**Kick-off: vibrating toy ant for cats**

A pet-products brand wants a palm-sized, battery-powered ant that creeps across the floor by vibrating, to keep an indoor cat busy. It is sold under the brand's name and made for it under contract, at 200,000 a year.

**What it must do**
- Walk forward at 50 mm/s or more on smooth indoor floors. It needs no steering or remote control, only an on/off control on the toy.
- Run for 1 hour on a fresh 1.5 V supply, drawing 0.15 W. The owner must be able to buy the battery in any supermarket and change it at home.
- Stay within 75 mm long, 35 mm wide and 55 mm high, and weigh no more than 20 g, so that a cat can bat it about.

**What it must survive**
- Falls from a table, 0.75 m onto a hard floor, without coming apart or starting to rattle.
- Teeth and claws. Each antenna must hold a 30 N pull, and must bend instead of presenting a hard spike.
- Homes with children. It isn't sold as a children's toy, but the battery must be out of reach without a tool, and whatever secures its lid must stay with the lid.

**How it must look**
- A recognisable ant with a head, a narrow waist, a fat abdomen, antennae and a row of legs down each side. The body is glossy salmon pink, and the antennae and legs are dark. Nothing may flake off when chewed.

**Who makes it**
The maker moulds and assembles small plastic goods. It has no paint line, and its tool room accepts a side slide in a mould only where the shape leaves no other way. Assembly is by hand at benches, so every unit must be shown to walk while it can still be reworked.

**Design reasoning**

## What the mass limit asks of the shake

I want the shake to take all load off the feet once a turn, so that they can spring forward freely. At the 20 g limit the ant weighs 0.020 × 9.81 = 0.196 N, so the upward throw has to exceed that on a sagging battery too. I aim for 13.5 g, or 0.132 N.

I choose a bought coreless motor, 6 × 15 mm, with a half-disc weight crimped on its shaft. It takes 0.1 A at 1.5 V, which is the 0.15 W allowed.

- The weight's unbalance is 0.38 g·mm. At 9,200 rpm (963 rad/s) it throws 0.38 × 10⁻⁶ × 963² = 0.35 N, or 2.7 times the ant's weight.
- A loaded cell sags to about 1.2 V and leaves some 7,000 rpm (733 rad/s). The throw is then 0.20 N, still above the weight.
- Lifting the weight from rest takes 0.38 × 10⁻⁶ × 9.81 = 0.004 mN·m. The motor stalls at 0.18 mN·m, so it needs no gearing.

## Fitting motor and cell between the legs

| Choice | Taken | Rejected | Why it loses |
|---|---|---|---|
| Supply | LR44 button cell, 2 g | AAA cell, about 11.5 g | The ant would weigh 23 g: over the limit, and 0.226 N against a throw of 0.20 N once the cell is down to 1.2 V |
| Motor shaft | lengthwise | upright | Can and shaft stand 19.5 mm, from a floor at 9.4 to 28.9 mm, through a thorax crown at 27 mm; the throw would also be horizontal |
| Cell | on edge | flat | Half a well of 11.9 mm plus a 1.4 mm wall reaches 7.35 mm from the centre; the leg rubber begins at 6.1 mm |
| Skin | halves parted on the centre plane | one piece, open at the belly | Inside it is 13.8 mm to a side, but the belly opening only 10.35 mm, so 3.45 mm a side would trap the core |
| Legs | two strips of five | ten single legs | Two million small rubber pieces a year to place by hand |

From nose to tail come the weight, motor, switch and cell. The weight turns about 5 mm ahead of the first legs. The cell sits low, in a bulge of the door that clears the ground by 5.5 mm.

## Legs that push one way

Each leg leaves its strip upright and curves back, so that its foot stands 1.2 mm behind its root and slopes about 14°. The downward throw bends the legs and their feet push the body forward. The upward throw unloads them, and they spring forward.

The legs are 1.35 mm wide, and thin from 1.4 mm at the root to 1.1 mm at the foot. Hardness is the delicate choice. For a free column 9.4 mm long with I = 0.19 mm⁴, TPE of 75 Shore A (E about 7 MPa) buckles at π² × 7 × 0.19 / (4 × 9.4²) = 0.037 N. At 7,000 rpm the average over ten legs peaks at (0.132 + 0.204) / 10 = 0.034 N. A 60 Shore A grade has about half the stiffness and would be overloaded even then.

On a fresh cell the average peaks at 0.048 N, above the static figure, though for less than half of a 6.5 ms turn. The front legs also take more than their share, as the weight spins ahead of them. By this sum the legs as drawn are overloaded: they must be made thicker or of a harder grade, unless a calculation of such short peaks clears them. The gait then has to be proved on samples.

## Works that walk before they are dressed

Every unit must be tried while it can be reworked. I therefore spend one extra mould on an inner cover, which closes chassis, motor, switch and contacts into a working unit before the skin goes on.

- **Motor.** It drops into two saddles. A rubber pad in the cover, squeezed by 0.4 mm, holds it with an estimated 5 N against the 0.35 N throw. Saddles in the cover, 0.2 mm clear of the can, catch it in a fall.
- **Leg strips.** Their 1.0 mm holes stretch over 1.2 mm posts. Fourteen pips under the cover bite 0.25 mm into the rubber.
- **Closing.** Three 1.7 × 6 mm tapping screws pull the cover's bosses onto the chassis floor, so the rubber doesn't set the gap.
- **Skin.** Each shell has three lugs, 1.2 mm thick, cemented in the 1.4 mm slot between chassis and cover. Blades and pins align the two halves along the seam, which is cemented too.

## A cell that needs a screwdriver

The door hooks a tongue 0.95 mm over the chassis floor and closes with one M2 screw in a trapped nut. The screw's 1.4 mm neck runs in a 1.6 mm hole, so its 2 mm thread can't fall out. It floats 3.8 − 1.2 = 2.6 mm but leaves the nut after 1.8 mm, so it comes free with the door still shut.

A dish round the well bares 2.1 mm of the cell's faces to finger and thumb. Two sprung contacts press on those faces with about 0.8 N each.

## Antennae that bend

They are TPU of 95 Shore A. The 1 mm stalk should tear at 0.785 mm² × 45 MPa = 35 N, and the 1 mm square shank at 45 N. The shank passes through the head and is heat-staked inside the open shell.

## Pieces and how they are made

At 200,000 a year every plastic piece earns a mould. There are eight, and only the two for the curved legs have a slide.

| Piece | Count | Material | Process and what it asks |
|---|---|---|---|
| Left and right shell | 1 + 1 | ABS | Injection moulded; 1.2 mm walls, polished cavity, colour in the plastic |
| Chassis | 1 | ABS | Injection moulded; drafted ribs stand up from one floor |
| Inner cover | 1 | ABS | Injection moulded; hood drafted 3° |
| Battery door | 1 | ABS | Injection moulded; a block of the cavity rises under the tongue |
| Antenna | 2 | TPU | Injection moulded with a plain stud, then staked |
| Leg strips | 1 + 1 | TPE | Injection moulded, with a slide |
| Cell contact | 2 | Phosphor bronze, 0.2 mm | Progressive die, then nickel plated |

Bought: motor with weight, slide switch 8.5 × 3.7 mm, LR44, rubber pad, three tapping screws, door screw and M2 nut.

## One loop of wire

Three 32 AWG wires make a series loop: cell, switch, motor, cell. They run behind the weight, with hot-melt beside each solder joint. The cell's own resistance limits a short circuit, and a reversed cell only turns the motor the other way.

## Assembly and service

1. Drop the leg strips through the chassis and stretch them onto their posts.
2. Add contacts, nut, switch and motor; solder the wires.
3. Stick the pad in the cover, lower the cover and drive the screws.
4. Fit the cell and door, and run the works on a smooth board. Rework any that fail.
5. Stake an antenna into each shell, then cement the shells on.

The owner can change the cell. Nothing else can be serviced once the shells are cemented, which is the price of a skin without screws of its own.

## Verdict on each target

- **Size, 75 × 35 × 55 mm:** met, 65 × 30 × 46 mm over antennae and feet.
- **Mass, 20 g:** met on an estimate of 13.5 g; to be confirmed on the scales.
- **Speed, 50 mm/s:** to be tested, once the legs' stiffness is settled. I expect about 70 mm/s, in a wide curve, as the weight also throws sideways.
- **1.5 V and 0.15 W:** met, at 1.5 V × 0.1 A.
- **1 hour:** probably missed, and to be tested. 0.13 Ah / 0.1 A gives 1.3 h, but that capacity holds for a drain well under 1 mA, and a button cell yields far less at 0.1 A. Unless its discharge curve shows the hour, room must be found for more capacity, such as a second LR44 in parallel, if two prove enough. The wells must then refuse a reversed cell, as the pair would short each other.
- **On/off control:** met; a slider under the belly moves 2 mm.
- **Battery bought and changed by the owner:** met, with a common LR44 behind one screw.
- **Battery behind a tool, fastener kept:** met in normal use; whether the door stays shut in a fall is to be tested.
- **Fall from 0.75 m:** to be tested, above all the cemented seam.
- **Antenna, 30 N:** 35 N by calculation; the staked joint is to be tested. This is below the 50 to 90 N pull asked of toys for small children, so the ant must not be sold as one.
- **Antenna that bends, with no spike:** met, by a 1 mm TPU stalk ending in a 2.6 mm ball.
- **Ant shape and colours:** met; the colour is in the plastic, so there is no paint to flake.
- **Mould slides:** only the two leg strips have one, as the legs' curve crosses the draw of the post holes. Whether the soft rubber can be pulled off without it is to be settled with the tool room.
- **Trial before closing:** met.
- **Volume, 200,000 a year:** not shown yet. Moulding and stamping suit it, but the hand work per unit is to be timed and the benches manned to match.

The legs are softer than the antennae and as easy to bite, so their tear strength is to be tested too.

design.py (build123d, millimetres) builds the pieces and their assembly, and ends with product, the parts list, where each made piece names the folder of its shop programs. Its other words: bodies: what moves as one, the first standing still; joins: how the copies of a body hold; joints: a tree, each at 0 in the pose drawn; holds_by: the pair that keeps a setting, or hand, or load; flexible: thin and springy; stops: copies that meet at the end of a range; cables: drawn only; order: each copy with the way it comes from, and how far; show: about six seconds of the product at work; set: formed after fitting; limbs: a latch, tab or flap that bends as part of its piece; yearly: how many are made in a year; spec: the ratings, loads, sizes and flows of such a product; turn: leaves its place by turning; lead: screwed in along its way; drives: what moves each axis.

FILE: design.py
"""Vibrating ant toy: a motor spins an off-centre weight, and ten raked elastomer legs turn the shaking into a walk."""

import functools
import math

from build123d import *


# ---- Skin. Each lobe is turned about an axis in the centre plane: origin (x, z), tilt, and points (along, radius).
WALL = 1.2
THORAX = ((-20.5, 13.9), -8, ((-10.7, 0), (-8.5, 6.7), (-5, 10.3), (0, 13), (4, 13.4), (8, 11.1), (10.6, 0)))
WAIST = ((-7.8, 12.2), 0, ((-7.8, 0), (-6, 5.8), (-2.8, 9), (0.2, 10), (3.3, 7.3), (4.7, 0)))
ABDOMEN = ((0, 13.8), 1.7, ((-12, 0), (-10.5, 4.8), (-7, 9.1), (-1, 13.3), (6.3, 15), (13, 13.9), (19, 10.5), (25, 6.3), (29.5, 3.4), (31.8, 1.8), (32.5, 0)))
HEAD = ((-24.2, 30.9), 34, ((-9.25, 0), (-7.5, 3.5), (-4, 6.1), (1, 7.1), (6, 5.9), (9.4, 0)))
HALF_WIDTH = max(radius for along, radius in ABDOMEN[2])
BELLY_Z = 8  # the flat underside, at the seam
BELLY_EDGE = 1.1  # radius round the underside
WAIST_BLEND, NECK_BLEND = 1.2, 0.4  # radii in the creases between the lobes
NECK_AT, NECK_TILT, NECK_THROAT = (-21.9, 25.2), 22, (4.9, 4)  # the throat's half length and half width
DRAFT = 1
RIB_DRAFT = 0.6
LEAD_IN = 0.3
SLIP = 0.1  # the play, a side, of pieces that are set into each other
GAP = 0.2  # under a hook or keeper that must not clamp

# ---- Seam. Each shell is half of the whole ant, parted on the centre plane so that its tucked-in flank leaves the mould
# Blades and pins on the left shell enter forks and sockets on the right one
BLADES = ((-26.6, 20.4, 133), (6, 27, 90), (24.3, 18.6, 55))  # x, z, and the way to the wall, from +x toward +z
BLADE_DEPTH, BLADE_NOSE = 1.8, 1.6
HEAD_PINS = ((-30.5, 27.7), (-18.1, 35))  # x, z
SOCKET_D, SOCKET_DEPTH, SOCKET_BOSS_D = 1.3, 1.8, 3.2
PIN_D, PIN_LENGTH, PIN_BOSS_D = 1.1, 1.5, 2.2

# ---- Antenna. Its plain stud is pushed in from outside and heat-staked inside the open shell, so that the stalk is its weakest place
ANTENNA_ROOT = (-23.8, 4.2, 37.3)  # the middle of its bulb, on the seat
SHANK_FORWARD, SHANK_OUTWARD = 17, 50  # the shank's lean from upright: cavity and core both reach into its hole, with no slide
ANTENNA_KINK, ANTENNA_TURN = 37, 45  # the stalk leans over a corner of the shank, so that one moulding serves both sides
ANTENNA_LENGTH, STALK_D, BALL_D, BULB_D = 8.2, 1, 2.6, 1.5
SHANK_W, SHANK_LENGTH, SHANK_PLAY = 1, 1.15, 0.05  # it is square, and keeps the stalk from turning
STUD_L, STAKE_D, STAKE_H, STAKE_EDGE = 2.5, 2.3, 0.6, 0.3  # the stud as moulded, and the head that it makes
SEAT_FLARE = 45  # the shallow seats for bulb and head flare, so that they leave the mould

# ---- Legs
LEG_PITCH = 5
THORAX_LEGS = (-19.3, 8.4, 2)  # x of the first root, y of the row, count
ABDOMEN_LEGS = (0.2, 9.3, 3)
LEGS = [(x + k * LEG_PITCH, y) for x, y, count in (THORAX_LEGS, ABDOMEN_LEGS) for k in range(count)]
LEG_RAKE = 1.2  # the tip stands this far behind the root
LEG_WIDTH, LEG_ROOT_T, LEG_TIP_T, LEG_EDGE = 1.35, 1.4, 1.1, 0.35
LEG_SWING = 6  # degrees of bend at the height of a shake
STRIP_T, STRIP_CORNER = 1.2, 0.5
STRIP_OUTER = ((-22.7, 9.25), (-13.55, 9.25), (-12.6, 5.1), (-9.5, 5.1), (-6, 6.8), (-2.1, 10.15), (13.2, 10.15))
STRIP_INNER = ((-22.7, 5), (-19.3, 5), (-18.6, 7.6), (-15, 7.6), (-14.4, 3.9), (-8.2, 3.9), (-5, 6.1), (13.2, 6.1))
GUIDE_POST = (-21.2, 6.6)  # through the strip and into the inner cover
STRIP_POSTS = ((2.7, 7.6), (7.7, 7.6))
POST_D, POST_HOLE_D = 1.2, 1  # the strip is stretched onto its posts
GUIDE_HOLE_D, GUIDE_HEIGHT = 1.4, 2.6

# ---- Chassis
FLOOR_Z = 9.4  # its upper face, on which everything stands
FLOOR_UNDER = FLOOR_Z - WALL
# It reaches under the whole of both leg strips, so that no part of a shell has to pass beneath the rubber
CHASSIS_OUTLINE = ((-27, 0), (-26.7, 3.9), (-23, 9.3), (-13.4, 9.3), (-12.5, 5.1), (-9.5, 5.1), (-6, 6.8), (-2.1, 10.2), (14, 10.2), (22.8, 3), (24.1, 1.3), (24.3, 0))
CHASSIS_CORNER, OPENING_CORNER, CHASSIS_PLAY = 0.6, 0.5, 0.15
NOTCH_AHEAD, NOTCH_BEHIND = LEG_ROOT_T / 2 + GAP, LEG_RAKE + LEG_TIP_T / 2 + SLIP  # from a leg's root: the curved leg drops straight through
RIB_T = 1

# ---- Lugs on the shells, which are cemented into the slot between chassis and cover
LUGS = ((-24.2, 5), (14.3, 7.2), (18, 4.4))  # x, and y of the tip
LUG_W, LUG_NOSE = 1.2, 0.4  # the nose is bevelled above and below, and finds the slot from 0.5 too high or too low

# ---- Coreless vibration motor 6 x 15, bought with its weight crimped on
MOTOR_D, MOTOR_L, MOTOR_NOSE_D, MOTOR_NOSE_L, MOTOR_CAP_DEPTH = 6, 15, 2.2, 0.5, 0.4
SHAFT_D, SHAFT_OUT, SHAFT_IN = 0.8, 4.5, 12
MOTOR_X, MOTOR_Z = -21.2, 13.2  # the middle of the can's front face
MOTOR_RPM = 9200
SADDLES_X, SADDLE_WIDTH, SADDLE_TOP = (-19.5, -9), 7.2, 11.8
UPPER_SADDLE_END = 14.2
PAD_X, PAD_D, PAD_FACE_D, PAD_T, PAD_SQUEEZE = -16.5, 4, 3.4, 2, 0.4  # a stick-on rubber pad presses the can into its saddles with about 5 N
PAD_Z = MOTOR_Z + MOTOR_D / 2 + PAD_T - PAD_SQUEEZE  # the ceiling that it sticks to
WEIGHT_R, WEIGHT_HUB_R, WEIGHT_L, WEIGHT_CORNER = 3.2, 1.3, 2.6, 0.3
CRIMP_W, CRIMP_L, CRIMP_DEPTH = 0.6, 1.6, 0.3  # the dent in its hub

# ---- Slide switch 8.5 x 3.7
SWITCH_X = -2.3
SWITCH_L, SWITCH_W, SWITCH_H = 8.5, 3.7, 3.5
SWITCH_PIN_PITCH, SWITCH_PIN = 2.5, (0.6, 0.4, 3.2)
SLIDER, SLIDER_OUT, SWITCH_TRAVEL = (2, 1.5), 3, 2
SWITCH_SLOT, SWITCH_POCKET_TOP, SWITCH_PLAY = (2.5, 5), 11.6, 0.15

# ---- Button cell LR44 to IEC 60086, on edge, with its plus side to the left
CELL_D, CELL_H, CELL_CAP_D, CELL_CAP_H = 11.6, 5.4, 9, 0.4
CELL_X, CELL_Z = 9.3, 12.6
WELL_L, WELL_MOUTH_W, WELL_WALL_Y, WELL_TOP = 11.9, 5.7, 5.3, 13
WELL_END_X = (WELL_L + RIB_T) / 2 + SLIP  # the end walls, from the cell's middle
WELL_SIDE_T, PERCH_T = 1.4, 1.25  # the side walls, and the perches on them, which fill the contacts so that these can't rock into the cell's way
CHEEK_Y = 3  # ribs beside each contact run on from the mouth and guide the cell, so that it can't overbend a leaf
SCOOP_R, SCOOP_DEPTH = 10, 1.1  # a dish round the mouth bares 2.1 mm of the cell's faces to finger and thumb
CELL_STOP_Z, CELL_STOP_L = CELL_Z + CELL_D / 2 + GAP, 4  # a rib in the cover
ROOF_Z = CELL_STOP_Z + 1  # the cover's ceiling, which keeps the contacts down

# ---- Cell contact: a hairpin that hangs astride the well's wall, squeezed between the cell and the cover's hood
CONTACT_T, CONTACT_W, CONTACT_R, CONTACT_GAP, CONTACT_CORNER = 0.2, 4, 0.6, 1.45, 0.5
CONTACT_TOP = ROOF_Z - GAP
CONTACT_TAIL, CONTACT_BACK, CONTACT_SHOULDER, CONTACT_TIP = 2, 3.9, 0.25, 2.9  # straight lengths
TAIL_ANGLE, TIP_ANGLE = 35, 30  # the tip is a gentle ramp for the cell, and its end stays behind the cheeks
CONTACT_PRELOAD = 6.5  # degrees by which the free leaf leans further in: 0.65 mm at its knee, for 0.8 N
SOLDER_HOLE_D = 0.8

# ---- Inner cover
COVER_WALL, DECK_CORNER = 1.1, 0.5
DECK_Z = FLOOR_Z + STRIP_T + GAP  # its underside
# Pips under the deck press each leg strip onto the chassis, between the legs
PIPS = ((-21.2, 8.4), (-16.4, 8.4), (-13.8, 6.4), (-1.4, 9.3), (3.1, 9.3), (8.1, 9.3), (12.6, 9.3))
PIP_R, PIP_BITE = 0.5, 0.25
DECK_OUTLINE = ((-27.85, 0), (-27.85, 5.2), (-23, 9.1), (-13.8, 9.1), (-12.6, 5.6), (-9.5, 5.6), (-6, 7.1), (-2, 10.1), (13.4, 10.1), (16.3, 9), (22, 5.3), (24.3, 1.6), (24.4, 0))
HOOD_DRAFT = 3
HOOD_ROOM = (  # x, half width, ceiling, radius
    (-26.55, 3.9, 17.1, 3.4), (-20.5, 3.9, PAD_Z, 1.4), (-14, 3.9, PAD_Z, 1.4), (-11, 3.9, PAD_Z, 3.4), (-8, 4.6, PAD_Z, 3.4),
    (-3.6, 6.7, PAD_Z, 2), (3, 7.6, ROOF_Z, 1.2), (15.2, 7.6, ROOF_Z, 1.2), (20.7, 4, 14.6, 1.2),
)
SWITCH_RIB_Y, SWITCH_RIB_L = 3.65, 2.4
KEEPER_Y = 1.7  # two fingers keep the nut in its pocket, and leave the screw's tip free

# ---- Battery door
DOOR_T, DOOR_W, DOOR_CORNER, DOOR_PLAY, BULGE_EDGE = 1.2, 10, 1.2, 0.15, 0.8
TONGUE_W, TONGUE_T, TONGUE_REACH, TONGUE_KNEE = 5.2, 1.2, 1.1, 0.8
WINDOW_TOP, WINDOW_DRAFT = 11.3, 3  # for the tongue, in the well's front wall
DOOR_FRONT = CELL_X - WELL_L / 2 - TONGUE_T - SLIP
DOOR_SHOULDER, DOOR_END, DOOR_END_W = 15.5, 20.5, 4.6  # it narrows toward the screw
DOOR_SWING = 45

# ---- Tapping screws 1.7 x 6, which the threads that they form lock against the shaking
SCREW_D, SCREW_L, SCREW_HEAD_D, SCREW_HEAD_H, SCREW_POINT = 1.7, 6, 3.2, 1.4, 1.36
PILOT_D, PILOT_L, BOSS_D, SCREW_HOLE_D = 1.35, 5.5, 3.5, 2  # the pilots go right through
BODY_SCREWS = ((-16.8, -5.7), (-16.8, 5.7), (22.3, 0))

# ---- Captive door screw M2 x 6 with a JIS B 1111 pan head, in a trapped nut ISO 4032 M2
# It is wound through the door once and then floats 2.6 on its neck. It leaves the nut after 1.8, so the door stays shut until the screw is free.
DOOR_SCREW_X = 18.3
DOOR_SCREW_D, DOOR_SCREW_L, DOOR_SCREW_PITCH, DOOR_SCREW_HEAD_D, DOOR_SCREW_HEAD_H = 2, 6, 0.4, 3.5, 1.3
SCREW_NECK_D, SCREW_NECK_L, CAPTIVE_HOLE_D = 1.4, 3.8, 1.6  # the thread forms its way through the door's hole of 0.8 d
GUIDE_BORE_D, FUNNEL_D = 2.4, 3  # the bore under the nut takes the thread as it backs out, and sets it upright as it goes in
NUT_AF, NUT_H, NUT_PLAY, NUT_SLOT_W = 4, 1.6, 0.05, 3  # the pocket is open toward the cover's rear boss
NUT_Z = FLOOR_UNDER - DOOR_T + DOOR_SCREW_L - DOOR_SCREW_PITCH / 2 - NUT_H  # its seat

WIRE_D = 0.6  # 32 AWG, stranded

SEAM = Plane((0, 0, 0), x_dir=(1, 0, 0), z_dir=(0, 1, 0))  # its y is the product's -z
BOTTOM = (Align.CENTER, Align.CENTER, Align.MIN)
TOP = (Align.CENTER, Align.CENTER, Align.MAX)


# ---------------------------------------------------------------- shared features


def lobe(shape, inset=0):
    """The right half of a lobe, or of the room that lies inset under its skin."""
    (x, z), tilt, points = shape
    plane = Plane((x, 0, z), x_dir=Vector(1, 0, 0).rotate(Axis.Y, -tilt), z_dir=(0, -1, 0))
    ends = dict(tangents=[(0, 1), (0, -1)], tangent_scalars=[1, 1])
    if inset:
        with BuildLine():
            skin = Spline(points, **ends)
        steps = [(1 - math.cos(math.pi * k / 24)) / 2 for k in range(25)]
        points = [skin @ s + (skin % s).rotate(Axis.Z, -90) * inset for s in steps]
    with BuildPart() as half:
        with BuildSketch(plane):
            with BuildLine():
                Spline(points, **ends)
                Line(points[-1], points[0])
            make_face()
        revolve(axis=Axis(plane.origin, -plane.x_dir), revolution_arc=180)
    return half.part


def plan(half_outline, corner, grow=0):
    """A symmetric outline with round corners, from its right half."""
    with BuildSketch() as outline:
        Polygon(*[(x, -y) for x, y in half_outline], *half_outline[-2:0:-1], align=None)
        fillet([v for v in outline.vertices() if abs(v.Y) > 1e-6], corner)
        if grow:
            offset(amount=grow)
    return outline.sketch


def rib(at, size, root, tip):
    """A drafted rib from height root to height tip, where it has the given size."""
    with BuildPart() as block:
        with BuildSketch(Plane.XY.offset(root)):
            with Locations(at):
                Rectangle(*[s + 2 * abs(tip - root) * math.tan(math.radians(RIB_DRAFT)) for s in size])
        extrude(amount=abs(tip - root), dir=(0, 0, tip - root), taper=RIB_DRAFT)
    return block.part


def motor_room(play=0):
    """The room for the motor's can in the saddles."""
    with BuildPart() as room:
        with BuildSketch(Plane.YZ.offset(MOTOR_X)):
            with Locations((0, MOTOR_Z)):
                Circle(MOTOR_D / 2 + play)
        extrude(amount=MOTOR_L - RIB_T)
    return room.part


# ---------------------------------------------------------------- shells and antennae


def creases(form):
    """The edges that leave the centre plane: where two lobes meet, or a lobe meets the belly."""
    return form.edges().filter_by(lambda edge: edge.center().Y > WALL)


def shank_place(side):
    """Where an antenna's hole lies, with z along it; side is 1 for the right and -1 for the left."""
    x, y, z = ANTENNA_ROOT
    return Pos(x, side * y, z) * Rot(0, -SHANK_FORWARD, 0) * Rot(-side * SHANK_OUTWARD, 0, 0)


@functools.cache
def body_form(inset=0):
    """The right half of the ant, with its flat belly, or of the room that lies inset under its skin."""
    with BuildPart() as head:
        add(lobe(HEAD, inset))
        if inset == WALL:  # a flat for the antenna's staked head
            split(bisect_by=Plane(shank_place(1)).offset(-SHANK_LENGTH), keep=Keep.BOTTOM)
    with BuildPart() as form:
        for shape in (THORAX, WAIST, ABDOMEN):
            add(lobe(shape, inset))
        fillet(creases(form), WAIST_BLEND + inset / 2)
        split(bisect_by=Plane(Pos(0, 0, BELLY_Z + inset) * Rot(DRAFT, 0, 0)))
        if not inset:
            fillet(creases(form.faces().filter_by(GeomType.PLANE).sort_by(Axis.Z)[0]), BELLY_EDGE)
        add(head.part)
        if inset:  # the neck is hollow
            with BuildSketch(Plane(Pos(NECK_AT[0], 0, NECK_AT[1]) * Rot(0, -NECK_TILT, 0))):
                Ellipse(*[half - inset for half in NECK_THROAT])
                split(bisect_by=Plane.XZ, keep=Keep.BOTTOM)
            extrude(amount=2 * WALL, both=True)
        else:
            fillet(creases(form).sort_by(Axis.Z)[-1], NECK_BLEND)
    return form.part


def belly_opening(bottom):
    """The room for the chassis, up to the underside of the lugs."""
    with BuildPart() as opening:
        with BuildSketch(Plane.XY.offset(bottom)):
            add(plan(CHASSIS_OUTLINE, CHASSIS_CORNER, CHASSIS_PLAY))
        extrude(amount=FLOOR_Z + SLIP - bottom)
    return opening.part


def antenna_hole():
    """The square hole for the right antenna's shank, between a seat for the bulb and one for the staked head."""
    with BuildPart() as hole:
        Box(SHANK_W + 2 * SHANK_PLAY, SHANK_W + 2 * SHANK_PLAY, SHANK_LENGTH, align=TOP)
        for seat, diameter in ((Plane.XY, BULB_D), (Plane.YX.offset(SHANK_LENGTH), STAKE_D)):
            with BuildSketch(seat):
                Circle(diameter / 2 + SLIP)
            extrude(amount=WALL / 2, taper=-SEAT_FLARE)
    return shank_place(1) * hole.part


def blade_places():
    """The middle of each blade on the seam, with x toward the wall and z into the right shell."""
    return [Plane((x, 0, z), x_dir=Vector(1, 0, 0).rotate(Axis.Y, -angle), z_dir=(0, 1, 0)).location for x, z, angle in BLADES]


def pin_places():
    """The middle of each of the head's pins on the seam, with z into the right shell."""
    return [SEAM.location * Pos(x, -z) for x, z in HEAD_PINS]


def body_half(rib_offsets, boss_d):
    """What the two shells share, drawn as the right one, with ribs at these offsets from each blade's middle and a boss for each pin."""
    with BuildPart() as lugs:
        for x, tip in LUGS:
            with BuildSketch(SEAM.offset(tip)):
                with Locations((x, -(DECK_Z - SLIP))):
                    Rectangle(LUG_W, DECK_Z - BELLY_Z, align=(Align.CENTER, Align.MIN))
            extrude(amount=HALF_WIDTH)
        add(belly_opening(BELLY_Z - 1), mode=Mode.SUBTRACT)
        chamfer([edge for lug in lugs.solids() for edge in lug.faces().sort_by(Axis.Y)[0].edges().filter_by(Axis.X)], LUG_NOSE)
    with BuildPart() as ribs:
        add(lugs.part)
        for place in blade_places():
            for across in rib_offsets:
                with BuildSketch(Plane(place * Pos(-BLADE_DEPTH / 2, across))):
                    Rectangle(2 * BLADE_DEPTH, RIB_T, align=(Align.MIN, Align.CENTER))
                extrude(amount=HALF_WIDTH, taper=-RIB_DRAFT)
        with BuildSketch(*pin_places()):
            Circle(boss_d / 2)
        extrude(amount=HALF_WIDTH, taper=-RIB_DRAFT)
        add(body_form(WALL / 2), mode=Mode.INTERSECT)
    with BuildPart() as half:
        add(body_form())
        add(body_form(WALL), mode=Mode.SUBTRACT)
        add(belly_opening(BELLY_Z - 1), mode=Mode.SUBTRACT)
        add(ribs.part)
        add(antenna_hole(), mode=Mode.SUBTRACT)
    return half.part


def make_right_shell():
    tine = RIB_T + SLIP
    with BuildPart() as shell:
        add(body_half((-tine, tine), SOCKET_BOSS_D))
        with Locations(pin_places()):
            Cylinder(SOCKET_D / 2, SOCKET_DEPTH, align=BOTTOM, mode=Mode.SUBTRACT)
    return shell.part


def make_left_shell():
    with BuildPart() as shell:
        add(body_half((0,), PIN_BOSS_D))
        mirror(about=Plane.XZ, mode=Mode.REPLACE)
        with BuildPart() as noses:
            with Locations([place * Pos(-BLADE_DEPTH / 2, 0) for place in blade_places()]):
                Box(BLADE_DEPTH * 2 / 3, RIB_T, BLADE_NOSE, align=(Align.MIN, Align.CENTER, Align.MIN))
            chamfer(noses.edges().group_by(Axis.Y)[-1], LEAD_IN)
        with BuildPart() as pins:
            with Locations(pin_places()):
                Cylinder(PIN_D / 2, PIN_LENGTH, align=BOTTOM)
            chamfer(pins.edges().group_by(Axis.Y)[-1], LEAD_IN)
    return shell.part


def make_antenna(staked=True):
    """The antenna as staked, or as moulded, with a plain stud of the head's volume."""
    with BuildPart() as antenna:
        Sphere(BULB_D / 2)
        with Locations(Rot(0, ANTENNA_KINK, 0)):
            Cylinder(STALK_D / 2, ANTENNA_LENGTH, align=BOTTOM)
            with Locations((0, 0, ANTENNA_LENGTH)):
                Sphere(BALL_D / 2)
        split(bisect_by=Plane.XY)
        Box(SHANK_W, SHANK_W, SHANK_LENGTH + (0 if staked else STUD_L), rotation=(0, 0, ANTENNA_TURN), align=TOP)
        if staked:
            with Locations((0, 0, -SHANK_LENGTH)):
                Cylinder(STAKE_D / 2, STAKE_H, align=TOP)
            fillet(antenna.edges().group_by(Axis.Z)[0], STAKE_EDGE)
        else:
            chamfer(antenna.edges().group_by(Axis.Z)[0], LEAD_IN)
    return antenna.part


# ---------------------------------------------------------------- legs


def leg():
    """One leg: upright at its root, curving back and thinning toward a flat foot."""
    with BuildPart() as bristle:
        for share in (0, 1 / 3, 2 / 3, 1):
            with BuildSketch(Plane((LEG_RAKE * (1 - share) ** 2, 0, FLOOR_Z * share))):
                RectangleRounded(LEG_TIP_T + (LEG_ROOT_T - LEG_TIP_T) * share, LEG_WIDTH, LEG_EDGE)
        loft()
    return bristle.part


def make_right_leg_strip():
    with BuildPart() as strip:
        with BuildSketch(Plane.XY.offset(FLOOR_Z)) as band:
            Polygon(*STRIP_INNER, *STRIP_OUTER[::-1], align=None)
            fillet(band.vertices(), STRIP_CORNER)
            with Locations(GUIDE_POST, *STRIP_POSTS):
                Circle(POST_HOLE_D / 2, mode=Mode.SUBTRACT)
        extrude(amount=STRIP_T)
        bristle = leg()
        with Locations(*LEGS):
            add(bristle)
    return strip.part


def make_left_leg_strip():
    with BuildPart() as strip:
        add(make_right_leg_strip())
        mirror(about=Plane.XZ, mode=Mode.REPLACE)
    return strip.part


# ---------------------------------------------------------------- chassis, inner cover and door


def both_sides(*places):
    return [(x, side * y) for x, y in places for side in (1, -1)]


def tongue_window():
    """The way for the door's tongue, under the well's front wall."""
    with BuildPart() as window:
        with BuildSketch(Plane.XY.offset(FLOOR_Z)):
            with Locations((CELL_X - WELL_END_X, 0)):
                Rectangle(1.5 * RIB_T, WELL_MOUTH_W)
        extrude(amount=WINDOW_TOP - FLOOR_Z, taper=WINDOW_DRAFT)
    return window.part


def make_chassis():
    pocket_x, pocket_y = (SWITCH_W + RIB_T) / 2 + SWITCH_PLAY, (SWITCH_L + RIB_T) / 2 + SWITCH_PLAY
    cheek_x = (CONTACT_W + RIB_T) / 2 + GAP
    cheek_outer = WELL_WALL_Y + PERCH_T / 2 - SLIP
    seat_z = CONTACT_TOP - CONTACT_T
    with BuildPart() as chassis:
        with BuildSketch(Plane.XY.offset(FLOOR_UNDER)):
            add(plan(CHASSIS_OUTLINE, CHASSIS_CORNER))
            with Locations(both_sides(*[(x - NOTCH_AHEAD, y + LEG_WIDTH / 2 - GAP) for x, y in LEGS])):
                RectangleRounded(NOTCH_AHEAD + NOTCH_BEHIND, 2 * LEG_WIDTH, LEG_EDGE, align=(Align.MIN, Align.CENTER), mode=Mode.SUBTRACT)
            with Locations((SWITCH_X, 0)):
                RectangleRounded(*SWITCH_SLOT, OPENING_CORNER, mode=Mode.SUBTRACT)
            with Locations((CELL_X, 0)):
                RectangleRounded(WELL_L, WELL_MOUTH_W, OPENING_CORNER, mode=Mode.SUBTRACT)
            with Locations((DOOR_FRONT - DOOR_PLAY, 0)):
                Rectangle(WELL_L / 2, WELL_MOUTH_W, align=(Align.MIN, Align.CENTER), mode=Mode.SUBTRACT)
            with Locations(*BODY_SCREWS):
                Circle(SCREW_HOLE_D / 2, mode=Mode.SUBTRACT)
        extrude(amount=WALL)
        underside = chassis.faces().sort_by(Axis.Z)[0]
        chamfer([edge for wire in underside.inner_wires() if wire.length > 2 * math.pi * SCREW_HOLE_D for edge in wire.edges()], LEAD_IN)

        # Two saddles for the motor, and a stop at each end of its can
        for x in SADDLES_X:
            add(rib((x, 0), (RIB_T, SADDLE_WIDTH), FLOOR_Z, SADDLE_TOP))
        add(motor_room(), mode=Mode.SUBTRACT)
        add(rib((MOTOR_X - SLIP - RIB_T / 2, 0), (RIB_T, MOTOR_D - 1), FLOOR_Z, SADDLE_TOP))
        stop_x = MOTOR_X + MOTOR_L + GAP
        add(rib(((stop_x + SWITCH_X - pocket_x) / 2, 0), (SWITCH_X - pocket_x - stop_x, RIB_T), FLOOR_Z, SWITCH_POCKET_TOP))

        # Pocket for the switch
        for side in (1, -1):
            add(rib((SWITCH_X + side * pocket_x, 0), (RIB_T, 2 * pocket_y + RIB_T), FLOOR_Z, SWITCH_POCKET_TOP))
            add(rib((SWITCH_X, side * pocket_y), (2 * pocket_x, RIB_T), FLOOR_Z, SWITCH_POCKET_TOP))
        mouth = chassis.faces().filter_by(Plane.XY).sort_by_distance((SWITCH_X, 0, SWITCH_POCKET_TOP + WALL))[0]
        chamfer(mouth.inner_wires()[0].edges(), LEAD_IN)

        # Well for the cell; its front wall bridges the door's tongue
        for side in (1, -1):
            add(rib((CELL_X + side * WELL_END_X, 0), (RIB_T, 2 * WELL_WALL_Y), FLOOR_Z, WELL_TOP))
            add(rib((CELL_X, side * WELL_WALL_Y), (2 * WELL_END_X + RIB_T, WELL_SIDE_T), FLOOR_Z, WELL_TOP))
        add(tongue_window(), mode=Mode.SUBTRACT)

        # A round-topped perch for each contact, between two cheeks
        for x, y in both_sides((CELL_X, WELL_WALL_Y)):
            with BuildPart() as perch:
                add(rib((x, y), (CONTACT_W + RIB_T, PERCH_T), WELL_TOP, seat_z))
                fillet(perch.edges().filter_by(Axis.X).group_by(Axis.Z)[-1], PERCH_T / 2 - SLIP)
        for place in both_sides(*[(CELL_X + way * cheek_x, (CHEEK_Y + cheek_outer) / 2) for way in (1, -1)]):
            add(rib(place, (RIB_T, cheek_outer - CHEEK_Y), FLOOR_Z, CONTACT_TOP))

        # Scoop for the fingers round the well's mouth
        with Locations((CELL_X, 0, FLOOR_UNDER + SCOOP_DEPTH - SCOOP_R)):
            Sphere(SCOOP_R, rotation=(0, 90, 0), mode=Mode.SUBTRACT)

        # Tower for the door screw: a funnel, a guiding bore, and the nut's pocket
        pocket_r = NUT_AF / 2 + NUT_PLAY
        with BuildSketch(Plane.XY.offset(FLOOR_Z)):
            with Locations((DOOR_SCREW_X, 0)):
                RegularPolygon(pocket_r + RIB_T + SLIP, 6, major_radius=False, rotation=90)
                Rectangle(2 * (pocket_r + SLIP), 2 * NUT_AF, mode=Mode.INTERSECT)
        extrude(amount=WELL_TOP - FLOOR_Z, taper=RIB_DRAFT)
        with BuildSketch(Plane.XY.offset(NUT_Z)):
            with Locations((DOOR_SCREW_X, 0)):
                RegularPolygon(pocket_r, 6, major_radius=False, rotation=90)
                Rectangle(NUT_AF, NUT_SLOT_W, align=(Align.MIN, Align.CENTER))
        extrude(amount=WELL_TOP - NUT_Z, mode=Mode.SUBTRACT)
        with BuildSketch(Plane.XY.offset(WELL_TOP - LEAD_IN)):
            with Locations((DOOR_SCREW_X, 0)):
                RegularPolygon(pocket_r, 6, major_radius=False, rotation=90)
        extrude(amount=LEAD_IN, taper=-45, mode=Mode.SUBTRACT)
        with Locations((DOOR_SCREW_X, 0, FLOOR_UNDER)):
            Cylinder(GUIDE_BORE_D / 2, NUT_Z - FLOOR_UNDER, align=BOTTOM, mode=Mode.SUBTRACT)
            Cone(FUNNEL_D / 2, GUIDE_BORE_D / 2, WALL, align=BOTTOM, mode=Mode.SUBTRACT)

        # Posts for the leg strips; the front pair also guides the inner cover
        for places, height in ((both_sides(GUIDE_POST), GUIDE_HEIGHT), (both_sides(*STRIP_POSTS), STRIP_T)):
            with BuildPart() as posts:
                with Locations([(x, y, FLOOR_Z) for x, y in places]):
                    Cylinder(POST_D / 2, height, align=BOTTOM)
                chamfer(posts.edges().group_by(Axis.Z)[-1], LEAD_IN)
    return chassis.part


def hood(grow, foot):
    """The arched hood over weight, motor, switch and cell: its room, or its outside when grown by the wall."""
    lean = math.tan(math.radians(HOOD_DRAFT))
    with BuildPart() as arch:
        for k, (x, half, ceiling, radius) in enumerate(HOOD_ROOM):
            way = {0: -1, len(HOOD_ROOM) - 1: 1}.get(k, 0)  # the end walls lean in too
            plane = Plane((x + way * grow, 0, DECK_Z), x_dir=(0, 1, 0), z_dir=Vector(1, 0, 0).rotate(Axis.Y, -way * HOOD_DRAFT))
            low, high = foot - DECK_Z, ceiling + grow - DECK_Z
            with BuildSketch(plane) as section:
                Polygon((-half - grow + low * lean, low), (half + grow - low * lean, low), (half + grow - high * lean, high), (-half - grow + high * lean, high), align=None)
                fillet(section.vertices().group_by(Axis.Y)[-1], radius + grow)
        loft(ruled=True)
    return arch.part


def make_inner_cover():
    with BuildPart() as ribs:  # two saddles catch the motor in a knock, fingers keep the switch and the nut down, and a rib stops the cell
        for x in SADDLES_X:
            add(rib((x, 0), (RIB_T, 2 * MOTOR_D), ROOF_Z, UPPER_SADDLE_END))
        add(motor_room(GAP), mode=Mode.SUBTRACT)
        for place in both_sides((SWITCH_X, SWITCH_RIB_Y)):
            add(rib(place, (SWITCH_RIB_L, RIB_T), ROOF_Z, FLOOR_Z + SWITCH_H + GAP))
        for place in both_sides((DOOR_SCREW_X, KEEPER_Y)):
            add(rib(place, (RIB_T, RIB_T), ROOF_Z, NUT_Z + NUT_H + GAP))
        add(rib((CELL_X, 0), (CELL_STOP_L, RIB_T), ROOF_Z + COVER_WALL, CELL_STOP_Z))
        add(hood(COVER_WALL / 2, DECK_Z), mode=Mode.INTERSECT)
    with BuildPart() as cover:
        with BuildSketch(Plane.XY.offset(DECK_Z)):
            add(plan(DECK_OUTLINE, DECK_CORNER))
            with Locations(both_sides(GUIDE_POST)):
                Circle(GUIDE_HOLE_D / 2, mode=Mode.SUBTRACT)
        extrude(amount=COVER_WALL)
        add(hood(COVER_WALL, DECK_Z + COVER_WALL / 2))
        with BuildSketch(Plane.XY.offset(DECK_Z)) as bosses:
            with Locations(*BODY_SCREWS):
                Circle(BOSS_D / 2)
        extrude(amount=FLOOR_Z + PILOT_L - DECK_Z, taper=RIB_DRAFT)
        extrude(bosses.sketch, amount=FLOOR_Z - DECK_Z)
        with Locations([(x, y, FLOOR_Z + STRIP_T - PIP_BITE + PIP_R) for x, y in both_sides(*PIPS)]):
            Sphere(PIP_R)
        add(hood(0, DECK_Z - 0.5), mode=Mode.SUBTRACT)
        add(ribs.part)
        with Locations([(x, y, FLOOR_Z) for x, y in BODY_SCREWS]):
            Cylinder(PILOT_D / 2, PILOT_L, align=BOTTOM, mode=Mode.SUBTRACT)
            Cone(SCREW_D / 2 + SLIP / 2, PILOT_D / 2, LEAD_IN, align=BOTTOM, mode=Mode.SUBTRACT)
    return cover.part


def make_battery_door():
    trough_r = CELL_D / 2 + SLIP
    hook_z = FLOOR_Z + GAP
    with BuildPart() as door:
        with BuildSketch(Plane.XZ):  # the bulge under the cell
            with Locations((CELL_X, CELL_Z)):
                Circle(trough_r + DOOR_T)
        extrude(amount=WELL_MOUTH_W / 2 + DOOR_T, both=True)
        fillet(door.edges().filter_by(GeomType.CIRCLE), BULGE_EDGE)
        split(bisect_by=Plane.XY.offset(FLOOR_UNDER), keep=Keep.BOTTOM)
        with BuildSketch(Plane.XY.offset(FLOOR_UNDER)):
            add(plan(((DOOR_FRONT, 0), (DOOR_FRONT, DOOR_W / 2), (DOOR_SHOULDER, DOOR_W / 2), (DOOR_END, DOOR_END_W / 2), (DOOR_END, 0)), DOOR_CORNER))
            with Locations((DOOR_SCREW_X, 0)):
                Circle(CAPTIVE_HOLE_D / 2, mode=Mode.SUBTRACT)
        extrude(amount=-DOOR_T)
        with Locations((DOOR_SCREW_X, 0, FLOOR_UNDER - DOOR_T)):  # a lead-in for the screw's thread
            Cone(DOOR_SCREW_D / 2, CAPTIVE_HOLE_D / 2, GAP, align=BOTTOM, mode=Mode.SUBTRACT)
        with BuildSketch(Plane.XZ):
            with Locations((CELL_X, CELL_Z)):
                Circle(trough_r)
        extrude(amount=WELL_MOUTH_W / 2, both=True, mode=Mode.SUBTRACT)
        with BuildSketch(Plane.XZ) as tongue:  # it hooks over the chassis floor
            Polygon(
                (DOOR_FRONT, FLOOR_UNDER), (DOOR_FRONT + TONGUE_T, FLOOR_UNDER), (DOOR_FRONT + TONGUE_T, hook_z + TONGUE_T),
                (DOOR_FRONT - TONGUE_REACH, hook_z + TONGUE_T), (DOOR_FRONT - TONGUE_REACH, hook_z), (DOOR_FRONT, hook_z), align=None,
            )
            fillet(tongue.vertices().group_by(Axis.Y)[-1].sort_by(Axis.X)[-1], TONGUE_KNEE)
            chamfer(tongue.vertices().group_by(Axis.X)[0].sort_by(Axis.Y)[0], LEAD_IN)
        extrude(amount=TONGUE_W / 2, both=True)
    return door.part


# ---------------------------------------------------------------- contacts


def contact_path():
    """The contact from its solder tail to its tip as (straight length, bend after it); the leaf's knee bears on the cell's middle."""
    r = CONTACT_R + CONTACT_T / 2
    inward = WELL_WALL_Y - CONTACT_GAP / 2 - CONTACT_T - CELL_H / 2
    down = CONTACT_TOP - CONTACT_T - CONTACT_R - CONTACT_SHOULDER - CELL_Z
    lean = math.radians(8)
    for _ in range(5):
        lean = math.atan2(inward - 2 * r * (1 - math.cos(lean)), down - 2 * r * math.sin(lean))
    leaf = (down - 2 * r * math.sin(lean)) / math.cos(lean)
    lean = math.degrees(lean)
    return [(CONTACT_TAIL, -TAIL_ANGLE), (CONTACT_BACK, 90), (CONTACT_GAP - 2 * CONTACT_R, 90), (CONTACT_SHOULDER, -lean), (leaf, lean + TIP_ANGLE), (CONTACT_TIP, 0)]


def contact_line():
    """The middle of the strip in (y, z), from the lower end of its back: points on its straights and on its bends."""
    r = CONTACT_R + CONTACT_T / 2
    at, way, runs = Vector(0, 0), Vector(0, 1).rotate(Axis.Z, TAIL_ANGLE), []
    for length, angle in contact_path():
        runs.append([at, at := at + way * length])
        if angle:
            centre = at + way.rotate(Axis.Z, math.copysign(90, angle)) * r
            runs.append([centre + (at - centre).rotate(Axis.Z, angle * share) for share in (0, 0.5, 1)])
            at, way = runs[-1][-1], way.rotate(Axis.Z, angle)
    return [[point - runs[2][0] for point in run] for run in runs]


def make_cell_contact():
    runs = contact_line()
    tail_end, tail_root = runs[0]
    with BuildPart() as contact:
        with BuildSketch(Plane.YZ):
            with BuildLine():
                for run in runs:
                    Line(*run) if len(run) == 2 else ThreePointArc(*run)
            trace(line_width=CONTACT_T)
        extrude(amount=CONTACT_W / 2, both=True)
        for end in (tail_end, runs[-1][-1]):
            face = contact.faces().sort_by_distance((0, end.X, end.Y))[0]
            fillet(face.edges().sort_by(SortBy.LENGTH)[:2], CONTACT_CORNER)
        eye = (tail_end + tail_root) / 2
        with Locations(Pos(0, eye.X, eye.Y) * Rot(90 + TAIL_ANGLE, 0, 0)):
            Cylinder(SOLDER_HOLE_D / 2, 2 * CONTACT_T, mode=Mode.SUBTRACT)
    return contact.part


# ---------------------------------------------------------------- bought parts


def make_motor_can():
    with BuildPart() as can:
        Cylinder(MOTOR_D / 2, MOTOR_L, align=TOP)
        fillet(can.edges().group_by(Axis.Z)[-1], 0.4)
        Cylinder(MOTOR_NOSE_D / 2, MOTOR_NOSE_L, align=BOTTOM)
        with Locations((0, 0, -MOTOR_L)):
            Cylinder(MOTOR_D / 2 - 0.5, MOTOR_CAP_DEPTH, align=BOTTOM, mode=Mode.SUBTRACT)
        with Locations((0, 0, -SHAFT_IN - 0.1)):
            Cylinder(SHAFT_D / 2 + 0.03, MOTOR_L, align=BOTTOM, mode=Mode.SUBTRACT)
    return can.part


def make_motor_shaft():
    with BuildPart() as shaft:
        with Locations((0, 0, SHAFT_OUT)):
            Cylinder(SHAFT_D / 2, SHAFT_OUT + SHAFT_IN, align=TOP)
        chamfer(shaft.edges().group_by(Axis.Z)[-1], 0.1)
    return shaft.part


def make_eccentric_weight():
    with BuildPart() as weight:
        with BuildSketch() as sector:
            Circle(WEIGHT_R)
            split(bisect_by=Plane.YZ)
            Circle(WEIGHT_HUB_R)
            fillet([v for v in sector.vertices() if abs(v.X) < 1e-6], WEIGHT_CORNER)
            Circle(SHAFT_D / 2, mode=Mode.SUBTRACT)
        extrude(amount=WEIGHT_L)
        with Locations((-WEIGHT_HUB_R, 0, WEIGHT_L / 2)):
            Box(2 * CRIMP_DEPTH, CRIMP_W, CRIMP_L, mode=Mode.SUBTRACT)
    return weight.part


def make_switch_body():
    with BuildPart() as body:
        Box(SWITCH_L - 0.4, SWITCH_W - 0.4, SWITCH_H, align=BOTTOM)
        with Locations((0, 0, SWITCH_H)):
            Box(SWITCH_L, SWITCH_W, SWITCH_H - 0.8, align=TOP)  # the folded steel frame
            Box(SLIDER[0] + SWITCH_TRAVEL, SLIDER[1] + 0.2, 1, align=TOP, mode=Mode.SUBTRACT)
        with GridLocations(SWITCH_PIN_PITCH, 0, 3, 1):
            Box(*SWITCH_PIN, align=TOP)
    return body.part


def make_switch_slider():
    with BuildPart() as slider:
        with Locations((-SWITCH_TRAVEL / 2, 0, SWITCH_H + SLIDER_OUT)):
            Box(*SLIDER, SLIDER_OUT + 0.95, align=TOP)
    return slider.part


def make_button_cell():
    with BuildPart() as cell:
        Cylinder(CELL_D / 2, CELL_H - CELL_CAP_H, align=BOTTOM)
        fillet(cell.edges().filter_by(GeomType.CIRCLE), 0.4)
        Cylinder(CELL_CAP_D / 2, CELL_H, align=BOTTOM)
        fillet(cell.edges().group_by(Axis.Z)[-1], 0.3)
    return cell.part


def make_tapping_screw():
    with BuildPart() as screw:
        Cylinder(SCREW_HEAD_D / 2, SCREW_HEAD_H, align=BOTTOM)
        fillet(screw.edges().group_by(Axis.Z)[-1], 0.6)
        Cylinder(SCREW_D / 2, SCREW_L - SCREW_POINT, align=TOP)
        with Locations((0, 0, -SCREW_L)):
            Cone(0.15, SCREW_D / 2, SCREW_POINT, align=BOTTOM)
        with BuildSketch(Plane.XY.offset(SCREW_HEAD_H)):  # cross recess PH0
            Rectangle(1.8, 0.4)
            Rectangle(0.4, 1.8)
        extrude(amount=-0.9, mode=Mode.SUBTRACT)
    return screw.part


def make_door_screw():
    with BuildPart() as screw:
        with Locations((0, 0, -SCREW_NECK_L)):
            Cylinder(DOOR_SCREW_D / 2, DOOR_SCREW_L - SCREW_NECK_L, align=TOP)
        chamfer(screw.edges().group_by(Axis.Z)[0], GAP)
        Cylinder(SCREW_NECK_D / 2, SCREW_NECK_L, align=TOP)
        Cylinder(DOOR_SCREW_HEAD_D / 2, DOOR_SCREW_HEAD_H, align=BOTTOM)
        fillet(screw.edges().group_by(Axis.Z)[-1], 0.6)
        with BuildSketch(Plane.XY.offset(DOOR_SCREW_HEAD_H)):  # cross recess PH0
            Rectangle(2, 0.4)
            Rectangle(0.4, 2)
        extrude(amount=-0.8, mode=Mode.SUBTRACT)
    return screw.part


def make_door_nut():
    with BuildPart() as nut:
        Cylinder(NUT_AF / 2 + LEAD_IN, NUT_H, align=BOTTOM)
        chamfer(nut.edges().filter_by(GeomType.CIRCLE), 0.25)
        with BuildSketch():
            RegularPolygon(NUT_AF / 2, 6, major_radius=False)
            Circle(DOOR_SCREW_D / 2, mode=Mode.SUBTRACT)
        extrude(amount=NUT_H, mode=Mode.INTERSECT)
    return nut.part


def make_motor_pad():
    with BuildPart() as pad:
        Cone(PAD_FACE_D / 2, PAD_D / 2, PAD_T, align=TOP)
    return pad.part

MOTOR_PLACE = Pos(MOTOR_X, 0, MOTOR_Z) * Rot(0, -90, 0)
SWITCH_PLACE = Pos(SWITCH_X, 0, FLOOR_Z + SWITCH_H) * Rot(0, 0, -90) * Rot(180, 0, 0)
CONTACT_PLACES = [
    Pos(CELL_X, 0, CONTACT_TOP - CONTACT_T - CONTACT_R - CONTACT_BACK) * Rot(0, 0, turn) * Pos(0, WELL_WALL_Y + (CONTACT_GAP + CONTACT_T) / 2, 0)
    for turn in (180, 0)
]

if __name__ == "__main__":
    antenna, contact, screw = make_antenna(), make_cell_contact(), make_tapping_screw()
    assembly = Compound(children=[
        Location() * make_chassis(),  # Chassis-1
        Location() * make_inner_cover(),  # Inner cover-1
        Location() * make_left_shell(),  # Left shell-1
        Location() * make_right_shell(),  # Right shell-1
        *[shank_place(side) * Rot(0, 0, -side * ANTENNA_TURN) * antenna for side in (-1, 1)],  # Antenna
        Location() * make_left_leg_strip(),  # Left leg strip-1
        Location() * make_right_leg_strip(),  # Right leg strip-1
        MOTOR_PLACE * make_motor_can(),  # Motor can-1
        MOTOR_PLACE * make_motor_shaft(),  # Motor shaft-1
        MOTOR_PLACE * Pos(0, 0, SHAFT_OUT - WEIGHT_L) * Rot(0, 0, 180) * make_eccentric_weight(),  # Eccentric weight-1
        Pos(PAD_X, 0, PAD_Z) * make_motor_pad(),  # Motor pad-1
        SWITCH_PLACE * make_switch_body(),  # Switch body-1
        SWITCH_PLACE * make_switch_slider(),  # Switch slider-1
        *[place * contact for place in CONTACT_PLACES],  # Cell contact
        Pos(CELL_X, -CELL_H / 2, CELL_Z) * Rot(-90, 0, 0) * make_button_cell(),  # Button cell-1
        Location() * make_battery_door(),  # Battery door-1
        *[Pos(x, y, FLOOR_UNDER) * Rot(180, 0, 0) * screw for x, y in BODY_SCREWS],  # Tapping screw
        Pos(DOOR_SCREW_X, 0, FLOOR_UNDER - DOOR_T) * Rot(180, 0, 0) * make_door_screw(),  # Door screw-1
        Pos(DOOR_SCREW_X, 0, NUT_Z) * Rot(0, 0, 90) * make_door_nut(),  # Door nut-1
    ])

PINK = "#ff9886 plastic"
MOTOR = "coreless DC vibration motor 6 x 15 with crimped eccentric weight, leads 32 AWG, 1.5 V, 0.1 A, 9200 rpm"
SWITCH = "slide switch SPDT, 8.5 x 3.7, 2 mm travel, lever 3"
LEAD_X, LEAD_Y = MOTOR_X + MOTOR_L - MOTOR_CAP_DEPTH, MOTOR_D / 5  # where the motor's leads leave its cap
PIN_Z = FLOOR_Z + SWITCH_H + 1.6  # where the wires are soldered to the switch's pins
EYE_Y, EYE_Z = 6.5, 13.3  # where they lie under the contacts' tails
LEG_JOINTS = [(f"{hand} leg {k + 1}", f"{hand.title()} leg strip-1", x, side * y) for hand, side in (("left", -1), ("right", 1)) for k, (x, y) in enumerate(LEGS)]


def shake(turns, bend):
    """Half a turn of the weight: its downward throw bends the legs back, and its upward throw lets them spring forward."""
    return {"move": {"motor": 360 * turns, **{name: bend for name, *_ in LEG_JOINTS}}, "seconds": 0.25, "steady": True}


product = {
    "name": "Vibrating robot ant toy",
    "yearly": 200000,
    "pieces": {
        "Left shell": {"folder": "left_shell", "material": "ABS", "finish": PINK},
        "Right shell": {"folder": "right_shell", "material": "ABS", "finish": PINK},
        "Antenna": {"folder": "antenna", "material": "TPU", "finish": "#333333 plastic", "set": True},  # 95 Shore A: the stalk tears at about 35 N, shank and staked head at 45 or more
        "Left leg strip": {"folder": "left_leg_strip", "material": "TPE", "finish": "#2e393b plastic"},  # 75 Shore A: softer legs fold under the body
        "Right leg strip": {"folder": "right_leg_strip", "material": "TPE", "finish": "#2e393b plastic"},
        "Chassis": {"folder": "chassis", "material": "ABS", "finish": PINK},
        "Inner cover": {"folder": "inner_cover", "material": "ABS", "finish": PINK},
        "Battery door": {"folder": "battery_door", "material": "ABS", "finish": PINK},
        "Cell contact": {"folder": "cell_contact", "material": "phosphor bronze", "finish": "nickel", "flexible": True},
        "Motor can": {"bought": MOTOR, "material": "steel, nickel plated", "finish": "nickel", "grams": 1.6},
        "Motor shaft": {"bought": MOTOR, "material": "stainless steel", "finish": "steel", "grams": 0.09},
        "Eccentric weight": {"bought": MOTOR, "material": "sintered bronze", "finish": "bronze", "grams": 0.34},
        "Switch body": {"bought": SWITCH, "material": "zinc steel", "finish": "zinc steel", "grams": 0.24},
        "Switch slider": {"bought": SWITCH, "material": "pom", "finish": "black plastic", "grams": 0.04},
        "Button cell": {"bought": "alkaline button cell LR44, 1.5 V, 0.13 Ah", "material": "steel, nickel plated", "finish": "nickel", "grams": 2},
        "Motor pad": {"bought": "FOOT 4x2"},
        "Tapping screw": {"bought": "TAPPING 1.7x6"},
        "Door screw": {"bought": "captive machine screw M2 x 6, pan head, thread 2.2 long", "material": "steel, zinc plated", "finish": "zinc steel", "grams": 0.18,
                       "threads": [{"male": True, "d": DOOR_SCREW_D, "pitch": DOOR_SCREW_PITCH, "from": [0, 0, -SCREW_NECK_L], "to": [0, 0, -DOOR_SCREW_L]}]},
        "Door nut": {"bought": "ISO4032 M2"},
    },
    "bodies": {"body": ["Chassis-1"], "rotor": ["Motor shaft-1", "Eccentric weight-1"], "slider": ["Switch slider-1"]},
    "joins": [  # ABS is bonded to ABS with solvent cement
        ["Left shell-1", "Right shell-1", "glue"],
        ["Left shell-1", "Chassis-1", "glue"],
        ["Right shell-1", "Chassis-1", "glue"],
        ["Antenna-1", "Left shell-1", "stake"],
        ["Antenna-2", "Right shell-1", "stake"],
        ["Motor pad-1", "Inner cover-1", "glue"],  # by its own adhesive face
    ],
    "joints": [
        {"name": "motor", "type": "hinge", "on": "body", "moves": "rotor", "at": [MOTOR_X, 0, MOTOR_Z], "axis": [-1, 0, 0]},
        {"name": "switch", "type": "slide", "on": "body", "moves": "slider", "at": [SWITCH_X, SWITCH_TRAVEL / 2, FLOOR_Z], "axis": [0, -1, 0], "range": [0, SWITCH_TRAVEL],
         "holds_by": ["Switch slider-1", "Switch body-1"]},  # the switch's own detent
    ],
    "stops": [{"joint": "switch", "at": end, "between": ["Switch slider-1", "Switch body-1"]} for end in (0, SWITCH_TRAVEL)],
    "limbs": [
        {"name": name, "of": strip, "box": [[x - 1, y - 1, -0.1], [x + LEG_RAKE + 1, y + 1, BELLY_Z]], "at": [x, y, BELLY_Z], "axis": [0, -1, 0], "range": [0, LEG_SWING]}
        for name, strip, x, y in LEG_JOINTS
    ],
    # Direct drive: 0.84 mN m/A gives 0.08 mN m at 0.1 A and 0.18 mN m stalled. The weight's 0.38 g mm throws 0.35 N at the rated speed.
    # Under load the cell sags to about 1.2 V, which leaves 7000 rpm and 0.2 N, enough to walk at some 70 mm/s in a wide curve.
    "drives": [{"joint": "motor", "by": ["Motor can-1", "Motor shaft-1"], "rated": 0.00008, "peak": 0.00018, "speed": MOTOR_RPM * 6}],
    # One rail: the LR44 cell, 1.5 V, at most 0.1 A running and 0.22 A stalled; the switch bears 0.5 A and is the only stop.
    # The cell's own resistance limits a short circuit, so there is no fuse; a cell put in backward only turns the motor the other way.
    # Cell plus, left contact, red wire, switch's end pin; its middle pin, red motor lead, motor; blue motor lead, right contact, cell minus.
    # Each wire has some slack, and a dab of hot-melt beside each solder joint relieves it; neither is drawn
    "cables": [
        {"d": WIRE_D, "finish": "red plastic", "through": [
            ["body", [CELL_X, -EYE_Y, EYE_Z], [-1, 0, 0]], ["body", [CELL_X - 5, -EYE_Y, EYE_Z], [-1, 0, 0]],
            ["body", [SWITCH_X + 0.2, -SWITCH_PIN_PITCH, PIN_Z], [-1, 0, 0]]]},
        {"d": WIRE_D, "finish": "red plastic", "through": [
            ["body", [LEAD_X, -LEAD_Y, MOTOR_Z], [1, 0, 0.25]], ["body", [SWITCH_X - 0.2, 0, PIN_Z], [1, 0.2, 0.2]]]},
        {"d": WIRE_D, "finish": "blue plastic", "through": [
            ["body", [LEAD_X, LEAD_Y, MOTOR_Z], [1, 0, 0.25]], ["body", [SWITCH_X, LEAD_Y + 0.1, PIN_Z - 0.3], [1, 0.2, 0.1]],
            ["body", [CELL_X - 5, EYE_Y, EYE_Z], [1, 0, 0]], ["body", [CELL_X, EYE_Y, EYE_Z], [1, 0, 0]]]},
    ],
    "order": [
        {"put": ["Chassis-1"]},
        {"put": ["Left leg strip-1", "Right leg strip-1"], "from": [0, 0, 1], "travel": 20},
        {"put": ["Cell contact-1", "Cell contact-2"], "from": [0, 0, 1], "travel": 12},
        {"put": ["Door nut-1"], "from": [0, 0, 1], "travel": 10},
        {"put": ["Switch body-1", "Switch slider-1"], "from": [0, 0, 1], "travel": 15},
        {"put": ["Motor can-1", "Motor shaft-1", "Eccentric weight-1"], "from": [0, 0, 1], "travel": 12},
        {"group": "cover", "steps": [{"put": ["Inner cover-1"]}, {"put": ["Motor pad-1"], "from": [0, 0, -1], "travel": 12}]},
        {"put": ["@cover"], "from": [0, 0, 1], "travel": 15},
        # A nest backs the hood, and presses cover and chassis together, while the screws are driven
        {"put": ["Tapping screw-1", "Tapping screw-2", "Tapping screw-3"], "from": [0, 0, -1], "travel": 15},
        {"put": ["Button cell-1"], "from": [0, 0, -1], "travel": 20},
        {"put": ["Battery door-1"], "turn": {"at": [DOOR_FRONT - DOOR_PLAY, 0, FLOOR_UNDER], "axis": [0, 1, 0], "angle": DOOR_SWING}, "from": [0, 0, -1], "travel": 12},
        # The thread is through the door, and the screw captive, before its tip meets the nut
        {"put": ["Door screw-1"], "from": [0, 0, -1], "travel": 15, "lead": DOOR_SCREW_PITCH, "at": [DOOR_SCREW_X, 0, FLOOR_UNDER]},
        # The works are now complete, and walk a trial before anything is cemented
        {"group": "right side", "steps": [{"put": ["Right shell-1"]}, {"put": ["Antenna-2"], "from": list(Plane(shank_place(1)).z_dir), "travel": 8}]},
        {"group": "left side", "steps": [{"put": ["Left shell-1"]}, {"put": ["Antenna-1"], "from": list(Plane(shank_place(-1)).z_dir), "travel": 8}]},
        {"put": ["@right side"], "from": [0, 1, 0], "travel": 20},
        {"put": ["@left side"], "from": [0, -1, 0], "travel": 20},
    ],
    "show": [
        {"move": {"switch": SWITCH_TRAVEL}, "seconds": 0.6},
        *[shake(k / 2, LEG_SWING * (k % 2 == 0)) for k in range(1, 20)],
        {"move": {"motor": 3600, "switch": 0}, "seconds": 0.6},
    ],
    "spec": {"size": [65, 30, 46], "grams": 13.5, "volts": 1.5, "watts": 0.15, "run_hours": 1},
}
